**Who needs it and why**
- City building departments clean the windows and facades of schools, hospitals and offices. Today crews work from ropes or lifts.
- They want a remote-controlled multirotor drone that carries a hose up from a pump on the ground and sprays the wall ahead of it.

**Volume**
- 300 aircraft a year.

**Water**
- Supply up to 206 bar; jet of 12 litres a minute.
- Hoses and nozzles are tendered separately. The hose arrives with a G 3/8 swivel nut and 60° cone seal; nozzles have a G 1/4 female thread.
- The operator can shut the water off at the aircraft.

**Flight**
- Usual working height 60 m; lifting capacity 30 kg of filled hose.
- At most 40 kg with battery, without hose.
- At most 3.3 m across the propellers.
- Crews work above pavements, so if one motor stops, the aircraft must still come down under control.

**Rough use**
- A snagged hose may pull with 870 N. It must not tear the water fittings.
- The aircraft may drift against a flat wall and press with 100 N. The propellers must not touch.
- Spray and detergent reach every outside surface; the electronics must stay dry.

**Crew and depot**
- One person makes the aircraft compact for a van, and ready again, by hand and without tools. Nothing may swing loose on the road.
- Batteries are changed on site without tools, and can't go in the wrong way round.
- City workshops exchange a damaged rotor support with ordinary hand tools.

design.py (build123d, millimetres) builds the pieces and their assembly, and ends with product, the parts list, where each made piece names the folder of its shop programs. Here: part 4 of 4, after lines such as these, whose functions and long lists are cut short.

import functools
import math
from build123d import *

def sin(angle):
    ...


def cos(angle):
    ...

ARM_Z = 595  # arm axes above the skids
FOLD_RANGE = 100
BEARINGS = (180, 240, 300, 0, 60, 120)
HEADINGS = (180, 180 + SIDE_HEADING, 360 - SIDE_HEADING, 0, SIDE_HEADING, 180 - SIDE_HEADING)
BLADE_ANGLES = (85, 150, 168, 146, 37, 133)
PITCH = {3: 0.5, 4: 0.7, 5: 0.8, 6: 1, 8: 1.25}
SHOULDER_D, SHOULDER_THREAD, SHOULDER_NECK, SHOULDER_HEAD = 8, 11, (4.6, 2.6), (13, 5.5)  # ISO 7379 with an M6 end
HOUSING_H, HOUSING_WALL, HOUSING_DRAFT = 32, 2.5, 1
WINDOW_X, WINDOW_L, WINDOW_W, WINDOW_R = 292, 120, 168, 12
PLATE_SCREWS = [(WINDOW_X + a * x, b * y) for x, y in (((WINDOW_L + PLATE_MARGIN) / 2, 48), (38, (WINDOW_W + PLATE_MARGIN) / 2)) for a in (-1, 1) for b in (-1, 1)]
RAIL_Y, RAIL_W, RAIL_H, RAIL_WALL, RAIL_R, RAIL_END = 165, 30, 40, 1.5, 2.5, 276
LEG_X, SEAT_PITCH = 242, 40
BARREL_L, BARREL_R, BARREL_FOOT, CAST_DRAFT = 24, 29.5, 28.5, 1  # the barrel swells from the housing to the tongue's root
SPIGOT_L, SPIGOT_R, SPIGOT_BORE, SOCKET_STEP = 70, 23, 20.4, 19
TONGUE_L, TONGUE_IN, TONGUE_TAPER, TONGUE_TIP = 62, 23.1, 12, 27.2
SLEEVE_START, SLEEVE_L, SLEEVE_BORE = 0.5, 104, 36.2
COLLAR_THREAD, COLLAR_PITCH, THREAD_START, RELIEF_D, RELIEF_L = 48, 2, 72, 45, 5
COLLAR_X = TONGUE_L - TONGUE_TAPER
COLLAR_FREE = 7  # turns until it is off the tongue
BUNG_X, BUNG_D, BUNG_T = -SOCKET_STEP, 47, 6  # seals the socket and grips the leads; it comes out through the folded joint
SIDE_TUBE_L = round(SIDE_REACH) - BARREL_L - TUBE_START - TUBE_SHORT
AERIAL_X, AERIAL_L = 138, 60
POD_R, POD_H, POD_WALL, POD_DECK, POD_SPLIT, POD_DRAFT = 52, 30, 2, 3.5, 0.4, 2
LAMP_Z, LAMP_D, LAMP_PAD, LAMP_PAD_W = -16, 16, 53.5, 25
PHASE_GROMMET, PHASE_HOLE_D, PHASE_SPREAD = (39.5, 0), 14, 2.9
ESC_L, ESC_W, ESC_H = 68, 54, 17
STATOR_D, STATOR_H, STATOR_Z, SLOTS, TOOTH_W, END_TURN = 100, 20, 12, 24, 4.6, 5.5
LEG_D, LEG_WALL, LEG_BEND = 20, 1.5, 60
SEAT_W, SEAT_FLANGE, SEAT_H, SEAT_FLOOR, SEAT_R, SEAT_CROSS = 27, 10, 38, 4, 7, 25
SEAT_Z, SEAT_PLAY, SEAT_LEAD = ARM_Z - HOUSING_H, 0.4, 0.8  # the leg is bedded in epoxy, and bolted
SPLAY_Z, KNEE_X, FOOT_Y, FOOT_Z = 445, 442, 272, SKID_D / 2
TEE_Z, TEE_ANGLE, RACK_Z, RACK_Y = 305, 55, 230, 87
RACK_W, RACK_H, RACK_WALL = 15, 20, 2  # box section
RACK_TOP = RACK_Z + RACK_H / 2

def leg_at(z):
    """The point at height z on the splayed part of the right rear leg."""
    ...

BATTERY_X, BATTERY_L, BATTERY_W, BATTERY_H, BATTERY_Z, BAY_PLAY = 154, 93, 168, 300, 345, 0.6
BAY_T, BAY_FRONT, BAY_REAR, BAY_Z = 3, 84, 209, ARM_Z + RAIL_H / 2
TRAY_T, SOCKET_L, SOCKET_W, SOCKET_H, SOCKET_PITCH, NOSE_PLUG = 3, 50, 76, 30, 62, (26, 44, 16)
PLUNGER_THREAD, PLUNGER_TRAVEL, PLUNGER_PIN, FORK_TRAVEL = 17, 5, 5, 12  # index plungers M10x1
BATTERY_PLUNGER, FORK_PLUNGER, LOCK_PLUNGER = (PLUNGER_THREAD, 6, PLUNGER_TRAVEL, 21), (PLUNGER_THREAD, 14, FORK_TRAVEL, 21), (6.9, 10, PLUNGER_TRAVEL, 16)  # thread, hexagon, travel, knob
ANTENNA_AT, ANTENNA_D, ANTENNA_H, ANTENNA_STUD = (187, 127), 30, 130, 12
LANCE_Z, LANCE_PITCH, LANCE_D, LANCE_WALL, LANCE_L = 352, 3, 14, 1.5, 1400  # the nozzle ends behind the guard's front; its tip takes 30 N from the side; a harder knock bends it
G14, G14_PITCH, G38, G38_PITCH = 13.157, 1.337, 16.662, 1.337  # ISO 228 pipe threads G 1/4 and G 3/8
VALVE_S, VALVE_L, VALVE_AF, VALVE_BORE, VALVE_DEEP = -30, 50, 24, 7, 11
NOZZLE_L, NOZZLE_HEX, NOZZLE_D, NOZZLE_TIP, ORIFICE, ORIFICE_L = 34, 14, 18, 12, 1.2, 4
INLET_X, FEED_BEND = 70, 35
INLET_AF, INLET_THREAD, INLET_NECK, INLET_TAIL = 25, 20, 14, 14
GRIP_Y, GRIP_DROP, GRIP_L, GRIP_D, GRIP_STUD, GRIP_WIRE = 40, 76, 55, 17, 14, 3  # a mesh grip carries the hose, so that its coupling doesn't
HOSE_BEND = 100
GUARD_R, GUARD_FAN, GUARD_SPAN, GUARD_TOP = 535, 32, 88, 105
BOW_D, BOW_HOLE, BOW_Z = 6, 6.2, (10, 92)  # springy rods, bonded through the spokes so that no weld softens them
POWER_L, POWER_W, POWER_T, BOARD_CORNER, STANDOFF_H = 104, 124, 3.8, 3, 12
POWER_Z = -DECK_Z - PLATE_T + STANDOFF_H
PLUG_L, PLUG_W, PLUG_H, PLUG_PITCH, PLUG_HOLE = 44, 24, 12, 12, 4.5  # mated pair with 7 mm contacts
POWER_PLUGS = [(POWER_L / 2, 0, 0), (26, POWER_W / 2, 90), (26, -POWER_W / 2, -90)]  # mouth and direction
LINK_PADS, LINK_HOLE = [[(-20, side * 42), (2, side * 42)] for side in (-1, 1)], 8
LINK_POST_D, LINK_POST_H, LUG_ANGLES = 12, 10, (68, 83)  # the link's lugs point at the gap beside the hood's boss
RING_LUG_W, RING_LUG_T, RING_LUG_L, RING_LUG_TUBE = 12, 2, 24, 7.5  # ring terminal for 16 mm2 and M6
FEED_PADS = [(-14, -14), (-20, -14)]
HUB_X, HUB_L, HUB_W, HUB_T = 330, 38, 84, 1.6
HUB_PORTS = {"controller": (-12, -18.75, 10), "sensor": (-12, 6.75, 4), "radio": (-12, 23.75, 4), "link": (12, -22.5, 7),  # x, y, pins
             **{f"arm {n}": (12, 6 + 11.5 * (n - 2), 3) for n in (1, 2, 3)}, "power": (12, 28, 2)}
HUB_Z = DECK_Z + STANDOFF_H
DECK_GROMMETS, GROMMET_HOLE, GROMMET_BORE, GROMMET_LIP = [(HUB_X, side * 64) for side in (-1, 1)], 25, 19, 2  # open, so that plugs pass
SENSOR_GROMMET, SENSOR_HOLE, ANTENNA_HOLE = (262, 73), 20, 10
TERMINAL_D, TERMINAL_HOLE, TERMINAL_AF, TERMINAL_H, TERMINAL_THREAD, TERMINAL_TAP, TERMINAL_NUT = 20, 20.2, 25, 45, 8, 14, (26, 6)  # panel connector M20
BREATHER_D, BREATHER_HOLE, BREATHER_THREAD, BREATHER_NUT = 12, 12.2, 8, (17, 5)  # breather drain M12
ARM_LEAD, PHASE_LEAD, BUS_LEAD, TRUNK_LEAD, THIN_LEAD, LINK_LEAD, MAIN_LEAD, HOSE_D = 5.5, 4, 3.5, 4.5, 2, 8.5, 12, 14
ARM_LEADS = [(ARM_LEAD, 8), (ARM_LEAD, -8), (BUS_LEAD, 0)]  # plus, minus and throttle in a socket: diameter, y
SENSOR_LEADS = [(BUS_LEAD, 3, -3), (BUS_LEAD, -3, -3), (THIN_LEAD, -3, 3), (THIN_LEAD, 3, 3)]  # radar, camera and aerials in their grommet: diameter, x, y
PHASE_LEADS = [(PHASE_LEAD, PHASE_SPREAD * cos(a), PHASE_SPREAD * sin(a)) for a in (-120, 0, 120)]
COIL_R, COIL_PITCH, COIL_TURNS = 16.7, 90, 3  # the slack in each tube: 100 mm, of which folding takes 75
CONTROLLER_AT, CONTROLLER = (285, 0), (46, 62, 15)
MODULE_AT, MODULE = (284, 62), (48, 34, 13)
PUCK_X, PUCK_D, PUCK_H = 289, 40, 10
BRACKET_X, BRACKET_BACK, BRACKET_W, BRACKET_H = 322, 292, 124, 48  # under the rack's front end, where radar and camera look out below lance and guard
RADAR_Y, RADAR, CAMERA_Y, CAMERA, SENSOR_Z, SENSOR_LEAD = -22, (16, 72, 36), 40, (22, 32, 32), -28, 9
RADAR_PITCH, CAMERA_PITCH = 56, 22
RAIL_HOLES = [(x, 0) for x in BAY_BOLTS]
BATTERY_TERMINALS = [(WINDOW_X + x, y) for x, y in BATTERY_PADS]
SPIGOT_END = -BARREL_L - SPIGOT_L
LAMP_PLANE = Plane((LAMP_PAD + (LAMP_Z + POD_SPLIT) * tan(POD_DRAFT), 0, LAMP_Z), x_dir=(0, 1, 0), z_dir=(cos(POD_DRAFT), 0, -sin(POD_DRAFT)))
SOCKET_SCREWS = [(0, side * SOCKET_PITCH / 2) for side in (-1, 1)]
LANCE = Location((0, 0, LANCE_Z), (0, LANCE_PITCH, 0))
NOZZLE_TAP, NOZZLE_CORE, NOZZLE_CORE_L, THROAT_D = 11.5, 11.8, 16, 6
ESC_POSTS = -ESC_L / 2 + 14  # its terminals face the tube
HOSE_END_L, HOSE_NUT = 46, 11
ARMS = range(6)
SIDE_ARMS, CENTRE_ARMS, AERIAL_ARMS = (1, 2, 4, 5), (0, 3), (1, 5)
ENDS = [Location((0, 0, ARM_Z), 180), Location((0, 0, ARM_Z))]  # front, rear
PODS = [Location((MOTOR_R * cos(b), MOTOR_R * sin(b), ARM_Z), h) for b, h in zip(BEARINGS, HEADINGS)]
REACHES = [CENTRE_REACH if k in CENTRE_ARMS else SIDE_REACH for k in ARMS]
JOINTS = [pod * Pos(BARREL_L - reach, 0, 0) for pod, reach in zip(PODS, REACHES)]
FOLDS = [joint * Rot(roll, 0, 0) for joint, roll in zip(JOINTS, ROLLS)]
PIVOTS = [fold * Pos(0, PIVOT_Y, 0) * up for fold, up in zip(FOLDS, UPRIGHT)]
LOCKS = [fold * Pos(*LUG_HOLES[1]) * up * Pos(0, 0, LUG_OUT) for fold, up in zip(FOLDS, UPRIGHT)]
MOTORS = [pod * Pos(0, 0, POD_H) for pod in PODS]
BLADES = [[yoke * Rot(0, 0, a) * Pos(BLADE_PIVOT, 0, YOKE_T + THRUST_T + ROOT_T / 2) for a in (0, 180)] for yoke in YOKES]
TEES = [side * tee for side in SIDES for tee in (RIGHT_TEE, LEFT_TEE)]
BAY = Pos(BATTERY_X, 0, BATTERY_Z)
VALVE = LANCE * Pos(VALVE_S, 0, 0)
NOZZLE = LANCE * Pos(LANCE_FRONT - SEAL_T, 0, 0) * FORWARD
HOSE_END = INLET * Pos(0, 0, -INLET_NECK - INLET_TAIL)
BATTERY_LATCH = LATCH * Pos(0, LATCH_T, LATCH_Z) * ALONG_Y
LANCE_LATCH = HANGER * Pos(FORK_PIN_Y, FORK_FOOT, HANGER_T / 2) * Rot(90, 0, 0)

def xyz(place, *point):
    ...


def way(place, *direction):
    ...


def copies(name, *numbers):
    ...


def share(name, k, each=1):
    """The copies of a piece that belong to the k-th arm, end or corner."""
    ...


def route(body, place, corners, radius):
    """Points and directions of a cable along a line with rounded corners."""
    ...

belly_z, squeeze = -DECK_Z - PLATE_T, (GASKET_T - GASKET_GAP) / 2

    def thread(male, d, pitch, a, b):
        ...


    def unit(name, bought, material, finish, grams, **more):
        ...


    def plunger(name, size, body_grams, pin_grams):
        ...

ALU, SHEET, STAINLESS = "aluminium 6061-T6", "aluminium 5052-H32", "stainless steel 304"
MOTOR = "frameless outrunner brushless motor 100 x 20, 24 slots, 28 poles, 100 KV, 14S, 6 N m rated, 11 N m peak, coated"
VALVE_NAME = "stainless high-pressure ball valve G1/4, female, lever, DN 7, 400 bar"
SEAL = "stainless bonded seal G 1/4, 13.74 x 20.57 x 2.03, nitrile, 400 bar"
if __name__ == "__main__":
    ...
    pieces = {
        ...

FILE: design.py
        **unit("Housing washer", "large washer ISO7093 M5, 15 x 1, stainless", STAINLESS, "stainless steel", 1.2),
        **unit("Sealing washer", "self-centring sealing washer for M5, 10 x 1, stainless with a nitrile lip", STAINLESS, "stainless steel", 0.4),
        **unit("Guard washer", "penny washer M4, 16 x 1.2, stainless", STAINLESS, "stainless steel", 1.8),

        **unit("Guard isolator", "half of a two-piece vibration mount, pad 16 x 4, spigot 10, bore 6, 50 Shore A", "rubber CR", "black rubber", 1.1),
        **unit("Isolator sleeve", "flanged grommet ferrule 4.3 x 6 x 12, flange 16, stainless", STAINLESS, "stainless steel", 2.9),
        **unit("Skid sleeve", "rubber skid sleeve 20 x 26 x 90", "rubber EPDM", "black rubber", 22),
        **unit("Lance liner", "rubber sleeve 14 x 17 x 40", "rubber EPDM", "black rubber", 3.3),
        **unit("Spoke cap", "ribbed tube insert for 14 x 1.5 round tube", "LDPE", "black plastic", 0.8),
        **unit("Bell shim", "shim ring 15 x 21 x 1, stainless, DIN 988", STAINLESS, "stainless steel", 1.3),
        **unit("Shaft washer", "large washer ISO7093 M6, 18 x 1.6, stainless", STAINLESS, "stainless steel", 2.8),
        **unit("Blade washer", "ptfe propeller washer 8.2 x 24 x 1", "PTFE", "white plastic", 0.85),
        **unit("Antenna nut", "thin panel nut M12x1, hexagon 17, 4 thick, brass", "brass", "nickel", 4.5, threads=[thread(False, ANTENNA_STUD, 1, (0, 0, 0), (0, 0, 4))]),
        **unit("Inlet nut", "bulkhead nut M20x1.5, hexagon 27, 6 thick, stainless", STAINLESS, "stainless steel", 15, threads=[thread(False, INLET_THREAD, 1.5, (0, 0, 0), (0, 0, 6))]),
        **unit("Deck grommet", "rubber grommet for a 25 mm hole, 25 x 19, 1.5 mm panel", "rubber", "black rubber", 2.1, flexible=True),
        **unit("Belly grommet", "slit sealing grommet for a 20 mm hole, four cables, IP66", "rubber EPDM", "black rubber", 2.4, flexible=True),
        **unit("Antenna grommet", "slit sealing grommet for a 10 mm hole, one cable, IP66", "rubber EPDM", "black rubber", 0.8, flexible=True),
        **unit("Phase grommet", "sealing grommet for a 14 mm hole, three cables, IP66", "silicone", "black rubber", 1.2, flexible=True),
        **unit("Breather drain", "breather drain M12 x 1.5 with its seal, nylon, IP66", "PA6", "black plastic", 2.8, threads=[thread(True, BREATHER_D, 1.5, (0, 0, 0), (0, 0, -BREATHER_THREAD))]),
        **unit("Breather nut", "slotted locknut M12 x 1.5, nylon", "PA6", "black plastic", 0.8, threads=[thread(False, BREATHER_D, 1.5, (0, 0, 0), (0, 0, BREATHER_NUT[1]))]),
        # plus and minus are keyed apart
        **unit("Battery terminal", "single-pole panel connector pair M20, latching, keyed, IP67, 35 mm2, 250 A, 700 A for 10 s", "PA6-GF30 with silvered copper contacts", "black plastic", 55,
               threads=[thread(True, TERMINAL_D, 1.5, (0, 0, 0), (0, 0, -TERMINAL_THREAD)), thread(False, 8, PITCH[8], (0, 0, -STANDOFF_H), (0, 0, TERMINAL_TAP - STANDOFF_H))]),
        **unit("Gland nut", "gland locknut M20 x 1.5, nylon", "PA6", "black plastic", 2, threads=[thread(False, TERMINAL_D, 1.5, (0, 0, 0), (0, 0, TERMINAL_NUT[1]))]),
        **unit("Link post", "reflow-soldered bush terminal M6, 160 A, 400 A for 10 s", "brass, tinned", "tin", 7.7, threads=[thread(False, 6, PITCH[6], (0, 0, LINK_POST_H), (0, 0, -POWER_T))]),
        **unit("Link lug", "crimped copper tube lug for 16 mm2 cable, palm 12 wide with a 6.4 hole", "copper, tinned", "tin", 4.9),
        **unit("Stator core", MOTOR, "laminated silicon steel", "dark grey", 465), **unit("Stator windings", MOTOR, "copper", "copper", 275),
        **unit("Magnet ring", MOTOR, "steel ring with neodymium magnets", "black", 275),
        **unit("Speed controller", "field-oriented brushless speed controller, 14S, 80 A, 150 A peak, opto-isolated PWM throttle, potted, 12 V lamp output", "epoxy potting, aluminium base", "dark grey plastic", 150),
        **unit("Status lamp", "LED status lamp M16x1, 12 V 2 W, green, sealed", "PC", "#c8ffd8 plastic", 6, threads=[thread(True, LAMP_D, 1, (0, 0, 0), (0, 0, -8))]),
        **unit("Anticlockwise blade", "folding propeller blade 36 x 12 inch, anticlockwise, carbon composite", "carbon fibre composite", "dark grey plastic", 125),
        **unit("Clockwise blade", "folding propeller blade 36 x 12 inch, clockwise, carbon composite", "carbon fibre composite", "dark grey plastic", 125),
        **unit("Battery", "lithium polymer battery pack 14S 51.8 V 22 Ah 25C, 40C for 10 s, with protection board, fuse and thermistor", "PC-ABS case", "#e9e9ec plastic", 7000),
        **unit("Battery socket", "blind-mate anti-spark battery connector, 60 V, 300 A, 700 A for 10 s, potted behind", "PA6-GF30", "black plastic", 160, threads=[thread(False, 4, 0.7, (x, y, 0), (x, y, -10)) for x, y in SOCKET_SCREWS]),
        **unit("Battery seal", "die-cut frame of soft closed-cell foam 90 x 44, 6 wide, 5 thick, self-adhesive", "foam", "black rubber", 1),
        # both halves of each plug are drawn as one
        **unit("Arm plug", "keyed two-pole power connector pair, 7 mm contacts, sockets on the board, 70 A, 150 A peak", "PA6", "black plastic", 24),
        **unit("Flight controller", "flight controller with two inertial units and barometer, six PWM outputs, CAN, two supply inputs, battery voltage input, 12 V 5 W, on a foam pad", "aluminium", "dark grey", 85),
        **unit("Satellite puck", "RTK heading receiver with its antenna in a puck, 5 V 0.5 W, on a foam pad", "ABS", "white plastic", 25),
        **unit("Power unit", "power management unit with battery voltage output, 22 to 60 V in, separate outputs of 12 V 1 A and 12 V 3 A, fused, on a foam pad", "aluminium", "dark grey", 40),
        **unit("Radio receiver", "2.4 GHz control and video receiver, 12 V 6 W, on a foam pad", "aluminium", "dark grey", 40),
        **unit("RTK receiver", "RTK satellite receiver, CAN, 12 V 3 W, on a foam pad", "aluminium", "dark grey", 40),
        **unit("RTK antenna", "helical RTK antenna on a pedestal, M12x1 stud", "ABS", "#6c6c70 plastic", 60, threads=[thread(True, ANTENNA_STUD, 1, (0, 0, 0), (0, 0, -10))]),
        **unit("Aerial", "2.4 GHz whip aerial on a spring clip for 40 mm tube", "PA6", "black plastic", 14),
        **unit("Radar", "millimetre-wave distance radar, 0.2 to 40 m, CAN, 12 V 3 W, sealed", "ABS", "black plastic", 70, threads=[thread(False, 3, 0.5, (0, a * RADAR_PITCH / 2, 0), (8, a * RADAR_PITCH / 2, 0)) for a in (-1, 1)]),
        **unit("Camera", "pilot's camera 1280 x 720, 120 degrees, with 6 W lamp, 12 V, sealed", "aluminium", "black", 45, threads=[thread(False, 3, 0.5, (0, a * CAMERA_PITCH / 2, 0), (8, a * CAMERA_PITCH / 2, 0)) for a in (-1, 1)]),
        **plunger("Plunger", BATTERY_PLUNGER, 10, 10), **plunger("Fork plunger", FORK_PLUNGER, 15, 12), **plunger("Fold plunger", LOCK_PLUNGER, 9, 6),
        **unit("Nozzle", "high-pressure jet nozzle G1/4 female, 0 degrees, hardened stainless orifice 1.2, 275 bar", "hardened stainless steel", "stainless steel", 58, threads=[thread(False, G14, G14_PITCH, (0, 0, 0), (0, 0, NOZZLE_TAP))]),
        **unit("Hose grip", "laced mesh support grip for 13 to 16 mm hose, two legs with M5 studs, stainless, 3 kN", STAINLESS, "stainless steel", 45,
               threads=[thread(True, 5, PITCH[5], (0, side * GRIP_Y, GRIP_STUD), (0, side * GRIP_Y, 0)) for side in (-1, 1)]),
        **unit("Valve body", VALVE_NAME, "stainless steel 316", "stainless steel", 190, threads=[thread(False, G14, G14_PITCH, (a * VALVE_L / 2, 0, 0), (a * (VALVE_L / 2 - VALVE_DEEP), 0, 0)) for a in (-1, 1)]),
        **unit("Valve handle", VALVE_NAME, "stainless ball and stem, nylon lever", "black", 25),
        **unit("Seal ring", SEAL, STAINLESS, "stainless steel", 2), **unit("Seal lip", SEAL, "rubber NBR", "black", 0.15),
        **unit("Hose end", "crimped hose fitting DN8, G 3/8 swivel nut with cone seal, stainless, 400 bar", STAINLESS, "stainless steel", 75, threads=[thread(False, G38, G38_PITCH, (0, 0, 0), (0, 0, HOSE_NUT))]),
    }

    # ------------------------------------------------------------ bodies, joins and joints
    tube = {k: f"Side arm tube-{n + 1}" for n, k in enumerate(SIDE_ARMS)} | {k: f"Centre arm tube-{n + 1}" for n, k in enumerate(CENTRE_ARMS)}
    blades = [share("Clockwise blade" if k % 2 else "Anticlockwise blade", k // 2, 2) for k in ARMS]
    guard = ["Guard plate-1", *share("Guard spoke", 0, 3), *share("Guard bow", 0, 2)]
    bodies, joins, joints, stops, drives = {"frame": ["Housing half-1"]}, [], [], [], []

    def laid_back(k):
        """The blades of rotor k lie along their arm."""
        n, outboard = k + 1, {2: -20, 4: 20}.get(k, 0)  # the rear blades lie outside the aerials
        return {f"rotor {n}": (HEADINGS[k] + 90 + outboard - BLADE_ANGLES[k]) % 360, f"blade {n}a": 90, f"blade {n}b": -90}

    def stowed(k):
        """The joints that are set before arm k folds: collar off the tongue, plunger drawn, blades laid back."""
        return {f"collar {k + 1}": 360 * COLLAR_FREE, f"fold lock {k + 1}": PLUNGER_TRAVEL} | laid_back(k)

    for k in ARMS:
        n = k + 1
        one = lambda *names: [f"{name}-{n}" for name in names]
        bodies[f"arm {n}"] = [*one("Fold sleeve", "Arm rivet", "Collar O-ring", "Pod top", "Pod bottom", "Pod seal", "Phase grommet", "Speed controller", "Status lamp", "Stator carrier", "Stator core", "Stator windings"),
                              tube[k], *share("Pivot bush", k, 2), *share("Pod screw", k, 6), *share("Motor screw", k, 4), *share("Bearing outer ring", k, 2)]
        bodies[f"collar {n}"], bodies[f"fold lock {n}"] = one("Collar"), one("Fold plunger pin")
        bodies[f"rotor {n}"] = [*one("Magnet ring", "Bell shim", "Bell", "Motor shaft", "Bearing spacer", "Shaft washer", "Shaft screw", "Yoke", "Strap"), *share("Bearing inner ring", k, 2),
                                *share("Yoke screw", k, 4), *share("Blade bolt", k, 2), *share("Yoke washer", k, 2), *share("Blade nut", k, 2), *share("Blade washer", k, 4)]
        joins += [[*one("Fold sleeve"), tube[k], "glue"], [*one("Pod bottom"), tube[k], "clamp"], [*one("Pod top"), tube[k], "clamp"], [*one("Speed controller", "Pod bottom"), "glue"],
                  [*one("Stator core", "Stator carrier"), "glue"], [*one("Magnet ring", "Bell"), "glue"], [*one("Motor shaft", "Bell"), "press"],
                  *[[c, *one("Fold sleeve"), "press"] for c in share("Pivot bush", k, 2)], *[[c, *one("Stator carrier"), "press"] for c in share("Bearing outer ring", k, 2)],
                  [*one("Pod seal", "Pod top"), "glue"], [*one("Pod seal", "Pod bottom"), "glue"], [*one("Phase grommet", "Pod top"), "snap"]]
        joins.append([*one("Status lamp", "Pod bottom"), "glue"])  # sealant under the flange keeps spray out and the lamp from shaking loose
        joins.append([*one("Bung", "Fold socket"), "press"])
        first = stowed(k)
        if k in AERIAL_ARMS:  # a front arm swings over the rear one, whose blades are laid back first
            first |= laid_back(k + 1 if k < 3 else k - 1)
        if k in CENTRE_ARMS:  # it folds across the place of the next arm, which goes first
            first |= stowed(k + 1) | {f"fold {n + 1}": FOLD_RANGE} | ({"lance latch": FORK_TRAVEL} if k == 0 else {})
        # open, the collar holds the arm; folded, the plunger snaps into the sleeve and holds it until its knob is drawn
        joints += [{"name": f"fold {n}", "type": "hinge", "on": "frame", "moves": f"arm {n}", "at": xyz(PIVOTS[k]), "axis": way(FOLDS[k], 0, 0, 1), "range": [0, FOLD_RANGE], "after": first, "holds_by": one("Collar", "Fold socket")},
                   {"name": f"collar {n}", "type": "screw", "on": f"arm {n}", "moves": f"collar {n}", "at": xyz(JOINTS[k], COLLAR_X, 0, 0), "axis": way(JOINTS[k], 1, 0, 0), "pitch": COLLAR_PITCH,
                    "range": [0, 360 * (SLEEVE_L - THREAD_START) / COLLAR_PITCH], "comes_out": True},
                   {"name": f"fold lock {n}", "type": "slide", "on": "frame", "moves": f"fold lock {n}", "at": xyz(LOCKS[k]), "axis": way(LOCKS[k], 0, 0, 1), "range": [0, PLUNGER_TRAVEL],
                    "holds_by": one("Fold plunger pin", "Fold plunger body")},
                   {"name": f"rotor {n}", "type": "hinge", "on": f"arm {n}", "moves": f"rotor {n}", "at": xyz(MOTORS[k], 0, 0, STATOR_Z), "axis": [0, 0, 1]}]
        stops += [{"joint": f"fold {n}", "at": at, "between": one("Fold sleeve", "Fold socket")} for at in (0, FOLD_RANGE)]
        drives.append({"joint": f"rotor {n}", "by": one("Stator core", "Magnet ring"), "rated": 6, "peak": 11, "speed": 3500 * 6})
        for j, letter in enumerate("ab"):
            name = f"blade {n}{letter}"
            bodies[name] = [blades[k][j]]
            joints.append({"name": name, "type": "hinge", "on": f"rotor {n}", "moves": name, "at": xyz(BLADES[k][j]), "axis": [0, 0, 1], "range": [-90, 90], "holds_by": [f"Blade washer-{4 * k + 2 * j + 1}", blades[k][j]]})
            stops += [{"joint": name, "at": at, "between": [blades[k][j], *one("Yoke")]} for at in (-90, 90)]
    bodies["arm 1"] += [*guard, *share("Spoke cap", 0, 6), *share("Guard isolator", 0, 8), *[c for name in ("Isolator sleeve", "Guard washer", "Guard screw") for c in share(name, 0, 4)],
                        "Hanger-1", "Hanger screw-1", "Fork plunger body-1"]
    for j, k in enumerate(AERIAL_ARMS):
        bodies[f"arm {k + 1}"].append(f"Aerial-{j + 1}")
        joins.append([f"Aerial-{j + 1}", tube[k], "clamp"])
    bodies |= {"valve": ["Valve handle-1"], "battery latch": ["Plunger pin-1"], "battery": ["Battery-1"], "lance latch": ["Fork plunger pin-1"]}
    joints += [{"name": "valve", "type": "hinge", "on": "frame", "moves": "valve", "at": xyz(VALVE), "axis": way(VALVE, 0, 0, -1), "range": [0, 90], "holds_by": ["Valve handle-1", "Valve body-1"]},
               {"name": "battery latch", "type": "slide", "on": "frame", "moves": "battery latch", "at": xyz(BATTERY_LATCH), "axis": [0, 1, 0], "range": [0, PLUNGER_TRAVEL], "holds_by": ["Plunger pin-1", "Plunger body-1"]},
               {"name": "battery", "type": "slide", "on": "frame", "moves": "battery", "at": xyz(BAY), "axis": [0, 0, 1], "range": [0, BATTERY_H], "after": {"battery latch": PLUNGER_TRAVEL}, "comes_out": True,
                "holds_by": ["Plunger pin-1", "Battery-1"]},
               {"name": "lance latch", "type": "slide", "on": "arm 1", "moves": "lance latch", "at": xyz(LANCE_LATCH), "axis": [0, 0, -1], "range": [0, FORK_TRAVEL], "holds_by": ["Fork plunger pin-1", "Fork plunger body-1"]}]
    stops.append({"joint": "battery", "at": 0, "between": ["Battery-1", "Battery tray-1"]})
    for e, belly in enumerate(("Front belly plate-1", "Rear belly plate-1")):
        # the standoffs clinch themselves and the knurled inserts are melted in
        joins += [[c, plate, "press"] for half, plate in enumerate((belly, f"Deck plate-{e + 1}")) for c in share("Standoff", 2 * e + half, 4)]
        joins += [[c, f"Hood-{e + 1}", "press"] for c in share("Hood insert", e, 4)] + [[c, f"Power board-{e + 1}", "solder"] for c in share("Arm plug", e, 3) + share("Link post", e, 2)]
        joins += [[c, f"Deck plate-{e + 1}", "snap"] for c in share("Deck grommet", e, 2)] + [[f"Seam seal-{e + 1}", c, "glue"] for c in share("Housing half", e, 2)]
        # sealant on the sleeves that pass it keeps water out of the rail, which is open to the housings
        joins += [[c, f"Rail-{e + 1}", "glue"] for c in share("Rail sleeve", e, len(RAIL_HOLES))]
        joins += [[c, half, "glue"] for c in share("Cradle sleeve", 6 + e, 4) for half in share("Housing half", e, 2)]
        joins += [[c, f"Landing loop-{e + 1}", "glue"] for c in share("Skid sleeve", e, 2) + copies("Leg seat", e + 1, e + 3)]
    joins += [["Belly grommet-1", "Front belly plate-1", "snap"], ["Antenna grommet-1", "Rear belly plate-1", "snap"], ["Lance liner-1", "Lance tube-1", "glue"]]
    # the battery's socket is bedded in sealant under the tray
    joins += [["Battery seal-1", "Battery tray-1", "glue"], ["Battery socket-1", "Battery tray-1", "glue"]]
    # the avionics sit on self-adhesive foam pads, which are drawn as part of their cases
    joins += [[c, "Deck plate-1", "glue"] for c in ("Flight controller-1", "Power unit-1", "Radio receiver-1")] + [["RTK receiver-1", "Deck plate-2", "glue"], ["Satellite puck-1", "Flight controller-1", "glue"]]
    joins += [[f"{half}-{t + 1}", held, "clamp"] for t, n in enumerate((1, 2, 2, 1)) for half in ("Tee cap", "Tee base") for held in (f"Landing loop-{n}", f"Cross tube-{t // 2 + 1}")]
    joins += [[c, "Lance tube-1", "clamp"] for c in share("Lance saddle", 0, 2) + share("Lance cap", 0, 2)] + [["Hanger-1", tube[0], "clamp"]]
    joins += [[c, spoke_name, "press"] for j, spoke_name in enumerate(guard[1:4]) for c in share("Spoke cap", j, 2)]
    joins += [[a, b, "glue"] for a in guard[1:4] for b in guard[4:]]
    # all welds are TIG fillets; the feed tube's end is tacked with the valve screwed on, so that the lever stands up
    joins += [[a, b, "weld"] for a in share("Rack tube", 0, 2) for b in share("Cross tube", 0, 2)] + [[a, guard[0], "weld"] for a in guard[1:4]]
    joins += [["Weld end-1", "Feed tube-1", "weld"], ["Inlet-1", "Feed tube-1", "weld"], ["Weld end-2", "Lance tube-1", "weld"], ["Weld end-3", "Lance tube-1", "weld"]]

    # ------------------------------------------------------------ order of assembly
    ABOVE, BELOW = [0, 0, 1], [0, 0, -1]

    def put(names, direction=None, travel=30):
        return {"put": [names] if isinstance(names, str) else list(names), **({"from": list(direction), "travel": travel} if direction else {})}

    def group(name, *steps):
        return {"group": name, "steps": list(steps)}

    def arm_steps(k):
        n, out, side, up = k + 1, way(JOINTS[k], 1, 0, 0), way(FOLDS[k], 0, 1, 0), way(PIVOTS[k], 0, 0, 1)
        one = lambda *names: [f"{name}-{n}" for name in names]
        bearing = lambda j: [f"Bearing {ring} ring-{2 * k + j}" for ring in ("outer", "inner")]
        extras = [put("Hanger-1", out, 200), put("Hanger screw-1", (0, 1, 0))] if k == 0 else [put(f"Aerial-{AERIAL_ARMS.index(k) + 1}", out, SIDE_TUBE_L)] if k in AERIAL_ARMS else []
        # the magnet ring is bonded into the bell, and the two are balanced to 5 mg, before the rotor goes on; as part of one bought unit it is put with its stator
        return [group(f"bell {n}", put(one("Bell")), put(one("Motor shaft"), ABOVE, 65)),
                group(f"motor {n}", put(one("Stator carrier")), put(bearing(1), BELOW), put(one("Bearing spacer"), ABOVE, 35), put(bearing(2), ABOVE), put(one("Stator core", "Stator windings", "Magnet ring"), ABOVE, 40),
                      put(one("Bell shim"), ABOVE), put(f"@bell {n}", ABOVE, 60), put(one("Shaft washer"), BELOW), put(one("Shaft screw"), BELOW),
                      put(one("Pod top"), BELOW), put(one("Phase grommet"), BELOW), put(share("Motor screw", k, 4), BELOW, 50)),
                group(f"pod {n}", put(one("Pod bottom")), put(one("Speed controller"), ABOVE, 50), put(one("Status lamp"), way(PODS[k], *LAMP_PLANE.z_dir))),
                group(f"arm {n}", put(one("Fold sleeve")), put(f"Pivot bush-{2 * k + 1}", up), put(f"Pivot bush-{2 * k + 2}", [-v for v in up]), put(tube[k], out, SLEEVE_L), put(one("Arm rivet"), side),
                      put(one("Collar O-ring"), out, SIDE_TUBE_L), put(one("Collar"), out, SIDE_TUBE_L), *extras, put(f"@pod {n}", BELOW, 50), put(one("Pod seal")) | {"in_place": "poured"},
                      put(f"@motor {n}", ABOVE, 50), put(share("Pod screw", k, 6), BELOW))]

    def fold_steps(k):
        """The arm's plugs go through the socket and the bung is shut round their leads; then the sleeve is laid sideways onto the tongue and pushed home."""
        up, home = way(PIVOTS[k], 0, 0, 1), way(FOLDS[k], TONGUE_TAPER + 1, 0, 0)
        return [put(f"Bung-{k + 1}", way(JOINTS[k], 1, 0, 0), SOCKET_STEP + TONGUE_L), put([f"Fold plunger {name}-{k + 1}" for name in ("body", "pin")], up),
                {"put": [f"@arm {k + 1}"], "aside": {f"Fold plunger pin-{k + 1}": [PLUNGER_TRAVEL * v for v in up]}, "path": [home, way(FOLDS[k], 0, 60, 0), way(FOLDS[k], 80, 0, 0)]}, put(f"Pivot screw-{k + 1}", up, 55),
                *[{"put": [f"Pivot {name}-{k + 1}"], "path": [[-(SHOULDER_THREAD + 1) * v for v in up], way(FOLDS[k], 0, 40, 0)]} for name in ("washer", "nut")]]

    def propeller_steps(k):
        washers = share("Blade washer", k, 4)
        return [group(f"propeller {k + 1}", put(f"Yoke-{k + 1}"), put(washers[0::2], ABOVE), put(blades[k], ABOVE), put(washers[1::2], ABOVE), put(f"Strap-{k + 1}", ABOVE),
                      put(share("Blade bolt", k, 2), ABOVE, 40), put(share("Yoke washer", k, 2), BELOW), put(share("Blade nut", k, 2), BELOW)),
                put(f"@propeller {k + 1}", ABOVE), put(share("Yoke screw", k, 4), ABOVE, 40)]

    def belly_steps(e):
        lead_throughs = [put("Antenna grommet-1", BELOW), put(share("Battery terminal", 0, 2), BELOW), put(share("Gland nut", 0, 2), ABOVE)] if e else [put("Belly grommet-1", BELOW)]
        terminals = [put(share("Terminal washer", 0, 2), ABOVE), put(share("Terminal screw", 0, 2), ABOVE)] * e
        return [group(f"power board {e + 1}", put(f"Power board-{e + 1}"), put(share("Arm plug", e, 3) + share("Link post", e, 2), ABOVE)),
                group(f"belly {e + 1}", put(("Front belly plate-1", "Rear belly plate-1")[e]), put(share("Standoff", 2 * e, 4), BELOW), put(f"Breather drain-{e + 1}", BELOW), put(f"Breather nut-{e + 1}", ABOVE),
                      *lead_throughs, put(f"@power board {e + 1}", ABOVE), put(share("Board screw", 2 * e, 4), ABOVE), *terminals, put(f"Gasket-{3 * e + 1}", ABOVE)),
                put(f"@belly {e + 1}", BELOW, 40), put(share("Plate screw", e, len(PLATE_SCREWS)), BELOW), put(share("Link lug", e, 2), ABOVE), put(share("Lug screw", e, 2), ABOVE)]

    def deck_steps(e):
        """The decks go on last, when the arms are plugged in through the windows."""
        units = (["Flight controller-1", "Power unit-1", "Radio receiver-1"], ["RTK receiver-1"])[e]
        return [group(f"deck {e + 1}", put(f"Deck plate-{e + 1}"), put(share("Standoff", 2 * e + 1, 4), BELOW), put(share("Deck grommet", e, 2), ABOVE), put(f"Hub board-{e + 1}", ABOVE),
                      put(share("Board screw", 2 * e + 1, 4), ABOVE), put(units, ABOVE), *[put("Satellite puck-1", ABOVE)][e:]),
                put(f"Gasket-{3 * e + 2}", ABOVE), put(f"@deck {e + 1}", ABOVE), put(f"Gasket-{3 * e + 3}", ABOVE), put(f"Avionics lid-{e + 1}", ABOVE, 50), put(share("Lid screw", e, len(PLATE_SCREWS)), ABOVE)]

    aft, fore, lance_up = way(LANCE, 1, 0, 0), way(LANCE, -1, 0, 0), way(LANCE, 0, 0, 1)
    lance_down, seal = [-v for v in lance_up], lambda n: [f"Seal ring-{n}", f"Seal lip-{n}"]
    order = [
        put("Housing half-1"), put(share("Rail", 0, 2), ABOVE), put("Housing half-3", BELOW), put(share("Rail sleeve", 0, 4), ABOVE, 45),
        put(share("Fold socket", 0, 6), ABOVE, 40),
        put(share("Seam seal", 0, 2)) | {"in_place": "poured"},  # the saddles' beads are laid before rails and sockets go in
        put(copies("Housing half", 2, 4), ABOVE, 40), put(share("Cradle sleeve", 0, 32), ABOVE, 70), put(share("Housing washer", 0, 24), ABOVE), put(share("Housing bolt", 0, 24), ABOVE, 80),
        put(share("Housing washer", 1, 24), BELOW), put(share("Housing nut", 0, 24), BELOW), put(share("Leg seat", 0, 4), BELOW), put(share("Housing washer", 6, 8), ABOVE), put(share("Rail bolt", 0, 8), ABOVE, 80),
        *belly_steps(0), *belly_steps(1),
        group("bay", put("Battery tray-1"), put("Battery socket-1", BELOW), put(share("Socket screw", 0, 2), ABOVE), put("Battery seal-1", ABOVE), put(share("Battery guide", 0, 2), ABOVE), put(share("Tray screw", 0, 4), BELOW),
              put(share("Guide nut", 1, 4), ABOVE), put("Bay plate-1", ABOVE), put("Latch block-1", ABOVE), put(share("Guide screw", 0, 2) + share("Latch screw", 0, 2), ABOVE), put(share("Guide nut", 0, 4), BELOW),
              put(["Plunger body-1", "Plunger pin-1"], (0, 1, 0)), put("RTK antenna-1", ABOVE), put("Antenna nut-1", BELOW)),
        put("@bay", ABOVE, 340), put(share("Bay bolt", 0, 4), ABOVE, 55), put(share("Bay nut", 0, 4), BELOW),
        *[step for n in (1, 2) for step in (group(f"loop {n}", put(f"Landing loop-{n}"), put(share("Skid sleeve", n - 1, 2)) | {"along": f"Landing loop-{n}"}), put(f"@loop {n}", BELOW, 40))],
        put(copies("Leg bolt", 1, 3), (0, -1, 0), 40), put(copies("Leg bolt", 2, 4), (0, 1, 0), 40), put(copies("Leg nut", 1, 3), (0, 1, 0), 15), put(copies("Leg nut", 2, 4), (0, -1, 0), 15),
        group("rack frame", put("Cross tube-1"), put(share("Rack tube", 0, 2), (1, 0, 0)), put("Cross tube-2", (1, 0, 0))),
        group("feed", put("Feed tube-1"), put("Weld end-1", fore), put("Inlet-1", BELOW)),
        group("wand", put("Lance tube-1"), put("Lance liner-1", fore, LANCE_L), put("Weld end-2", aft), put("Weld end-3", fore)),
        group("lance", put(["Valve body-1", "Valve handle-1"]), put(seal(1), aft), put("@feed", aft), put(seal(2), fore), put("@wand", fore), put(seal(3), fore), put("Nozzle-1", fore)),
        group("sensors", put("Sensor bracket-1"), put(["Radar-1", "Camera-1"], (-1, 0, 0)), put(share("Sensor screw", 0, 4), (1, 0, 0))),
        group("rack", put("@rack frame"), put(share("Rack sleeve", 0, 8), ABOVE), put(["Lance mount-1", "Anchor plate-1", *share("Bracket washer", 0, 2)], ABOVE),
              put(share("Rack bolt", 0, 4) + share("Anchor bolt", 0, 2) + share("Bracket bolt", 0, 2), ABOVE, 40), put("@sensors", BELOW),
              put(share("Rack nut", 0, 8), BELOW), put(share("Lance saddle", 0, 2), lance_up), put(share("Saddle screw", 0, 4), lance_down),
              put("@lance", ABOVE, 40), put(share("Lance cap", 0, 2), lance_up), put(share("Clamp screw", 0, 4), lance_up), put("Inlet nut-1", BELOW)),
        put("@rack", BELOW, 150),
        *[step for t, tee in enumerate(TEES) for step in (put(f"Tee base-{t + 1}", way(tee, 0, 0, -1), 15), put(f"Tee cap-{t + 1}", way(tee, 0, 0, 1), 15), put(share("Tee screw", t, 3), way(tee, 0, 0, 1), 18))],
        *[step for k in ARMS for step in arm_steps(k) + fold_steps(k)],
        put(["Fork plunger body-1", "Fork plunger pin-1"], BELOW, 35), *deck_steps(0), *deck_steps(1),
        group("guard", put(guard[0]), put(guard[1:4], BELOW), put(copies("Spoke cap", 2, 4, 6), ABOVE, 12),
              *[put(c, ABOVE, 30) | {"turn": {"at": xyz(PODS[0]), "axis": ABOVE, "angle": GUARD_SPAN}} for c in guard[4:]],
              *[put(f"Spoke cap-{2 * j + 1}", way(PODS[0] * Rot(0, 0, (j - 1) * GUARD_FAN), -1, 0, 0), 10) for j in range(3)],
              put(share("Guard isolator", 0, 4), ABOVE), put(share("Isolator sleeve", 0, 4), ABOVE)),
        put("@guard", BELOW, 30), put(share("Guard isolator", 1, 4), BELOW), put(share("Guard washer", 0, 4), BELOW), put(share("Guard screw", 0, 4), BELOW),
        *[step for e in (0, 1) for step in (group(f"hood {e + 1}", put(f"Hood-{e + 1}"), put(share("Hood insert", e, 4), BELOW)), put(f"@hood {e + 1}", ABOVE, 120))],
        put(share("Sealing washer", 0, 8), BELOW), put(share("Hood screw", 0, 8), BELOW, 80),
        *[step for k in ARMS for step in propeller_steps(k)],
        put("Hose end-1", BELOW), put("Hose grip-1", BELOW), put(share("Grip nut", 0, 2), ABOVE), put("Battery-1", ABOVE, BATTERY_H) | {"aside": {"Plunger pin-1": [0, PLUNGER_TRAVEL, 0]}},
    ]

    # ------------------------------------------------------------ cables and hose
    # 51.8 V; 85 A in hover without the hose, 210 A with the full payload, and 600 A for seconds with the pack sagged to 47 V: battery with its own fuse,
    #   blind-mate socket, two 35 mm2 leads, sealed terminals, rear power board, two 16 mm2 leads with ring lugs in the left rail, front power board.
    #   Each board feeds three speed controllers (35 A in loaded hover, 100 A at full thrust) through keyed plugs and 6 mm2 leads;
    #   each controller drives its motor by three phase leads and feeds its lamp.
    # 12 V, 1 A: one output of the power unit, for the flight controller alone. The unit is fed through a fuse on the front power board.
    #   The same lead gives the controller the pack's voltage, on which it starts the landing.
    # 12 V, 3 A: its other output, to the front hub. That backs up the flight controller, and through a resettable fuse each it feeds the radar,
    #   the radio receiver with the camera, and the lead in the right rail to the rear hub and its RTK receiver. These share the CAN bus.
    # Throttle: each speed controller has its own PWM line from the flight controller, through a hub, so a chafed arm lead stops one rotor only.
    #   The controllers' inputs are opto-isolated, so no motor current returns through the signal grounds.
    # 5 V, 0.1 A: from the flight controller to the satellite puck. The heading is that of the 0.5 m line from the puck to the RTK antenna; no compass is needed.
    # The rotors have no brakes or encoders: the controllers sense the angle in the windings. The pilot's stop switch
    #   disarms all six over the radio and the bus; drawing the battery isolates them.
    # Braided sleeves guard the leads at the folds, and ties hold the sensors' leads to the leg; they aren't drawn
    cables, WORLD = [], Location()
    RED, BLACK, GREY = "red rubber", "black rubber", "dark grey rubber"
    plug_z, pad_z, hub_z, lid_z, attic_z = POWER_Z + POWER_T + PLUG_H / 2, POWER_Z + POWER_T, HUB_Z + HUB_T, MODULE[2] - belly_z, 20
    loop_z, middle_z, low_z = 72, 67.5, 63  # under the lids, leads cross at three heights

    def cable(d, finish, *runs, bend=0):
        """Each run is (body, place, corners); the cable hangs free from one run to the next."""
        cables.append({"d": d, "finish": finish, "through": [stop for run in runs for stop in route(*run, bend or 3.05 * d)]})

    def local(end, place, *point):
        """A point of place, as seen from a housing."""
        return tuple((end.inverse() * place * Pos(*point)).position)

    def port(name, top=loop_z):
        x, y, _ = HUB_PORTS[name]
        return [(HUB_X + x, y, z) for z in (hub_z, top)]

    def deck_way(side, dx, dy, z, top=loop_z):
        """Down through a deck grommet to the height z."""
        return [(DECK_GROMMETS[1][0] + dx, side * (DECK_GROMMETS[1][1] + dy), level) for level in (top, z)]

    def sensor_way(dx, dy, z):
        """Up through the grommet in a belly plate, from the height z."""
        return [(SENSOR_GROMMET[0] + dx, SENSOR_GROMMET[1] + dy, level) for level in (z, attic_z + dy - 0.6 * dx)]

    def to_module(side, dx, dy, z):
        """From the height z up through a deck grommet, into the side of a module."""
        x, y, _ = deck_way(side, dx, dy, z)[0]
        return [(x, y, z), (x, y, lid_z - 3), (MODULE_AT[0] + MODULE[0] / 2, y, lid_z - 3)]

    for k in ARMS:
        arm, end, joint, length = f"arm {k + 1}", ENDS[cos(BEARINGS[k]) > 0], JOINTS[k], REACHES[k] - BARREL_L
        side = 0 if k in CENTRE_ARMS else round(math.copysign(1, local(end, joint, 0, 0, 0)[1]))
        x, y, angle = POWER_PLUGS[side]
        mouth = end * Location((WINDOW_X + x, y, plug_z), angle)

        def in_arm(y, phase):
            """Inside the tube a lead lies in an open coil, which pays out as the arm folds."""
            first, quarters = SLEEVE_L + 25, 4 * COIL_TURNS
            coil = [(first + q * COIL_PITCH / 4, COIL_R * cos(phase + 90 * q), COIL_R * sin(phase + 90 * q)) for q in range(quarters + 1)]
            return arm, joint, [(SLEEVE_L - 20, y, 0), (SLEEVE_L - 5, y, 0), *coil, (coil[-1][0] + 30, y, 0), (length + ESC_POSTS, y, 0)]

        for finish, (d, y), phase in zip((RED, BLACK, GREY), ARM_LEADS, (0, 180, 90)):
            if finish == GREY:
                top = middle_z if side else loop_z
                start = port(f"arm {side + 2}", top) + (deck_way(side, 5, -3, 0, top) if side else deck_way(-1, 5, 3, 7)) + [local(end, joint, SPIGOT_END - 14, y, 0)]
            else:
                pole = math.copysign(PLUG_PITCH / 2, y)
                start = [local(end, mouth, 0, pole, 0), local(end, mouth, 9, pole, 0), local(end, joint, SPIGOT_END - 2, y, 0)]
            cable(d, finish, ("frame", end, start + [local(end, joint, BUNG_X + BUNG_T + 2, y, 0)]), in_arm(y, phase))
        for (d, dx, y), z in zip(PHASE_LEADS, (4, -2, 4)):
            x = PHASE_GROMMET[0] + dx
            cable(d, BLACK, (arm, PODS[k], [(ESC_POSTS + 8, 3 * y, z), (x, y, z), (x, y, POD_H + STATOR_Z - END_TURN - 1.5)]))
        for finish, y in ((RED, 2), (BLACK, -2)):
            cable(THIN_LEAD, finish, (arm, PODS[k], [(ESC_L / 2, y, LAMP_Z), local(PODS[k], PODS[k] * LAMP_PLANE.location, y, 0, -8)]))
        if k in AERIAL_ARMS:
            j = AERIAL_ARMS.index(k)
            (_, dx, dy), below = SENSOR_LEADS[2 + j], -HOUSING_H - 18 + 4 * j
            riser = sensor_way(dx, dy, below)
            inside = [(SENSOR_GROMMET[0] + 30, SENSOR_GROMMET[1] + 8, below), *riser, *to_module(1, -5, dx / 2 + 2, riser[-1][2])]
            cable(THIN_LEAD, BLACK, (arm, joint, [(AERIAL_X - 6, 0, -32), (AERIAL_X - 20, 0, -32), (SLEEVE_L - 10, 0, -44), (COLLAR_X + 20, 0, -46)]),
                  ("frame", end, [local(end, joint, SPIGOT_END + 10, 0, below), local(end, joint, SPIGOT_END - 20, 0, below)] + inside))
    front, rear, gap_x, lug_z = ("frame", ENDS[0]), ("frame", ENDS[1]), RAIL_END + 27, pad_z + LINK_POST_H + RING_LUG_TUBE / 2
    for finish, (x, y), (px, py), angle, z in zip((RED, BLACK), BATTERY_TERMINALS, LINK_PADS[1], LUG_ANGLES, (lug_z + 9, lug_z)):
        low, rise = BATTERY_Z - TRAY_T - SOCKET_H / 2, BATTERY_X + BATTERY_L / 2 + 16
        cable(MAIN_LEAD, finish, ("frame", WORLD, [(BATTERY_X + SOCKET_L / 2, y, low), (rise, y, low), (rise, y, 420), (x, y, 495), (x, y, ARM_Z + belly_z - TERMINAL_H)]))
        steps = [(RING_LUG_L, lug_z), *[(RING_LUG_L + 8, lug_z), (RING_LUG_L + 36, z)] * (z > lug_z), ((gap_x - WINDOW_X - px) / cos(angle), z)]
        half = [(WINDOW_X + px + s * cos(angle), py + s * sin(angle), level) for s, level in steps] + [(gap_x, RAIL_Y + 8.8, z)]
        cable(LINK_LEAD, finish, (*rear, [(x, -y, z) for x, y, z in half] + [(-x, -y, z) for x, y, z in half[::-1]]))
    half = [(gap_x, RAIL_Y + 8.8, 0), (gap_x, 100, 0)] + deck_way(1, 0, 0, 0, low_z)[::-1]
    cable(TRUNK_LEAD, GREY, (*rear, port("controller", low_z) + half[::-1] + [(-x, y, z) for x, y, z in half] + [(-x, -y, z) for x, y, z in port("link", low_z)[::-1]]))
    for finish, (x, y), dy in zip((RED, BLACK), FEED_PADS, (-2, 2)):
        cable(THIN_LEAD, finish, (*front, [(WINDOW_X + x, y, pad_z), (WINDOW_X + x, y, attic_z)] + to_module(-1, -5, dy, attic_z)))

    def lid(x, y, z=lid_z, top=loop_z):
        """Down into a socket in a module's lid."""
        return [(x, y, top), (x, y, z)]

    controller_z, (mx, my), cy = CONTROLLER[2] - belly_z, MODULE_AT, CONTROLLER[1] / 2
    cable(BUS_LEAD, GREY, (*front, port("power", low_z) + [(HUB_X, -HUB_W / 2 + 8, low_z)] + lid(mx + 18, 10 - my, top=low_z)))
    cable(BUS_LEAD, GREY, (*front, lid(mx + 10, -my, top=middle_z)[::-1] + lid(mx + 18, 5 - cy, controller_z, middle_z)))
    cable(TRUNK_LEAD, GREY, (*front, port("controller") + lid(PUCK_X, 5 - cy, controller_z)))
    cable(BUS_LEAD, GREY, (*front, port("radio") + lid(mx + 18, my - 10)))
    cable(BUS_LEAD, GREY, (*rear, port("sensor") + lid(mx + 18, my - 10)))
    cable(THIN_LEAD, BLACK, (*front, [(PUCK_X, PUCK_D / 2, controller_z + 4), (PUCK_X, cy + 8, controller_z + 4), (PUCK_X, cy + 8, controller_z - 9), (PUCK_X, cy, controller_z - 9)]))
    # the sensors' leads run up the inside of the left front leg
    for y, (d, dx, dy), (gx, gy), to in zip((RADAR_Y, CAMERA_Y), SENSOR_LEADS, ((5, 3), (-1, -5)), (port("sensor")[::-1], lid(mx + 14, my + 4))):
        z, tied = RACK_TOP - RACK_H + SENSOR_Z - ARM_Z, [leg_at(TEE_Z + 55), leg_at(SPLAY_Z), Vector(LEG_X, RAIL_Y, SEAT_Z - SEAT_H - 30)]
        riser = sensor_way(dx, dy, belly_z - 25)
        leg = [(p.X + dx, p.Y - LEG_D / 2 - d, p.Z - ARM_Z) for p in tied]
        cable(d, GREY, (*front, [(BRACKET_X, y, z), (BRACKET_BACK - 16 - dx, y, z), (BRACKET_BACK - 16 - dx, RACK_Y + 30 - dx, z)] + leg + riser + deck_way(1, gx, gy, riser[-1][2])[::-1] + to))
    riser = sensor_way(0, 0, belly_z - 15)
    cable(THIN_LEAD, BLACK, (*rear, [(*ANTENNA_AT, BAY_Z + BAY_T - ARM_Z - 10), (*ANTENNA_AT, riser[0][2]), *riser, *to_module(1, -5, 0, attic_z)]))
    # the flying hose, 14 x 8 mm for 400 bar, from the pump on the ground
    cable(HOSE_D, BLACK, ("frame", WORLD, [tuple(xyz(HOSE_END, 0, 0, -HOSE_END_L)), (INLET_X, 0, HOSE_D / 2), (INLET_X + 70, -FOOT_Y, HOSE_D / 2), (INLET_X + 420, -900, HOSE_D / 2)]), bend=HOSE_BEND)

    # ------------------------------------------------------------ at work
    run_up = {f"rotor {k + 1}": stowed(k)[f"rotor {k + 1}"] + 360 * 6 * (-1) ** k for k in ARMS}
    loosened = {name: value for k in ARMS for name, value in stowed(k).items() if name not in run_up}
    show = [{"light": True, "seconds": 0.2}, {"move": run_up, "seconds": 3, "steady": True}, {"move": {"valve": 90, "lance latch": FORK_TRAVEL}, "seconds": 0.4},
            {"move": loosened, "seconds": 1}, {"move": {f"fold {k + 1}": FOLD_RANGE for k in SIDE_ARMS}, "seconds": 1.2}, {"move": {f"fold {k + 1}": FOLD_RANGE for k in CENTRE_ARMS}, "seconds": 0.8},
            {"move": {f"fold lock {k + 1}": 0 for k in ARMS}, "seconds": 0.2}]

    spec = {
        "grams": 32600,  # estimate: 24 kg of frame and motors, 7 kg of battery, 1.6 kg of cleaning gear
        "volts": 51.8, "watts": 3400,
        "flows": [{"of": "water", "bar": 206, "in": xyz(HOSE_END, 0, 0, 2 - HOSE_END_L), "out": xyz(NOZZLE, 0, 0, NOZZLE_L - 1), "open": {"valve": 0}, "shut": {"valve": 90}, "bore": 1}],
        "loads": [*[{"on": f"Strap-{k + 1}", "newtons": 206, "way": ABOVE} for k in (0, 1)],  # peak thrust
                  {"on": "Nozzle-1", "newtons": 50, "way": aft}, {"on": "Hose end-1", "newtons": 300, "way": BELOW},  # recoil, lifted hose
                  {"on": "Anchor plate-1", "newtons": 870, "way": BELOW},
                  {"on": "Guard spoke-2", "newtons": 100, "way": [1, 0, 0], "at": xyz(PODS[0], GUARD_R, 0, BOW_Z[1])},  # the guard touches the wall
                  *[{"on": f"Blade bolt-{j + 1}", "newtons": 3200, "way": way(BLADES[0][j], 1, 0, 0), "at": xyz(BLADES[0][j])} for j in (0, 1)]],  # a blade's pull at 3500 rpm
        "mates": [["Inlet-1", "G3/8"], ["Weld end-3", "G1/4"]],
    }

    product = {
        "name": "Hose-fed facade cleaning hexacopter drone",
        "yearly": 300,
        "pieces": pieces, "bodies": bodies, "joins": joins, "joints": joints, "stops": stops, "drives": drives, "cables": cables, "order": order,
        "balances": True,
        "tools": [{"on": "Inlet-1", "at": xyz(HOSE_END), "payload_kg": 30},  # the lifted hose
                  {"on": "Nozzle-1", "at": xyz(NOZZLE, 0, 0, NOZZLE_L), "payload_kg": 0}],
        "show": show, "spec": spec,
    }
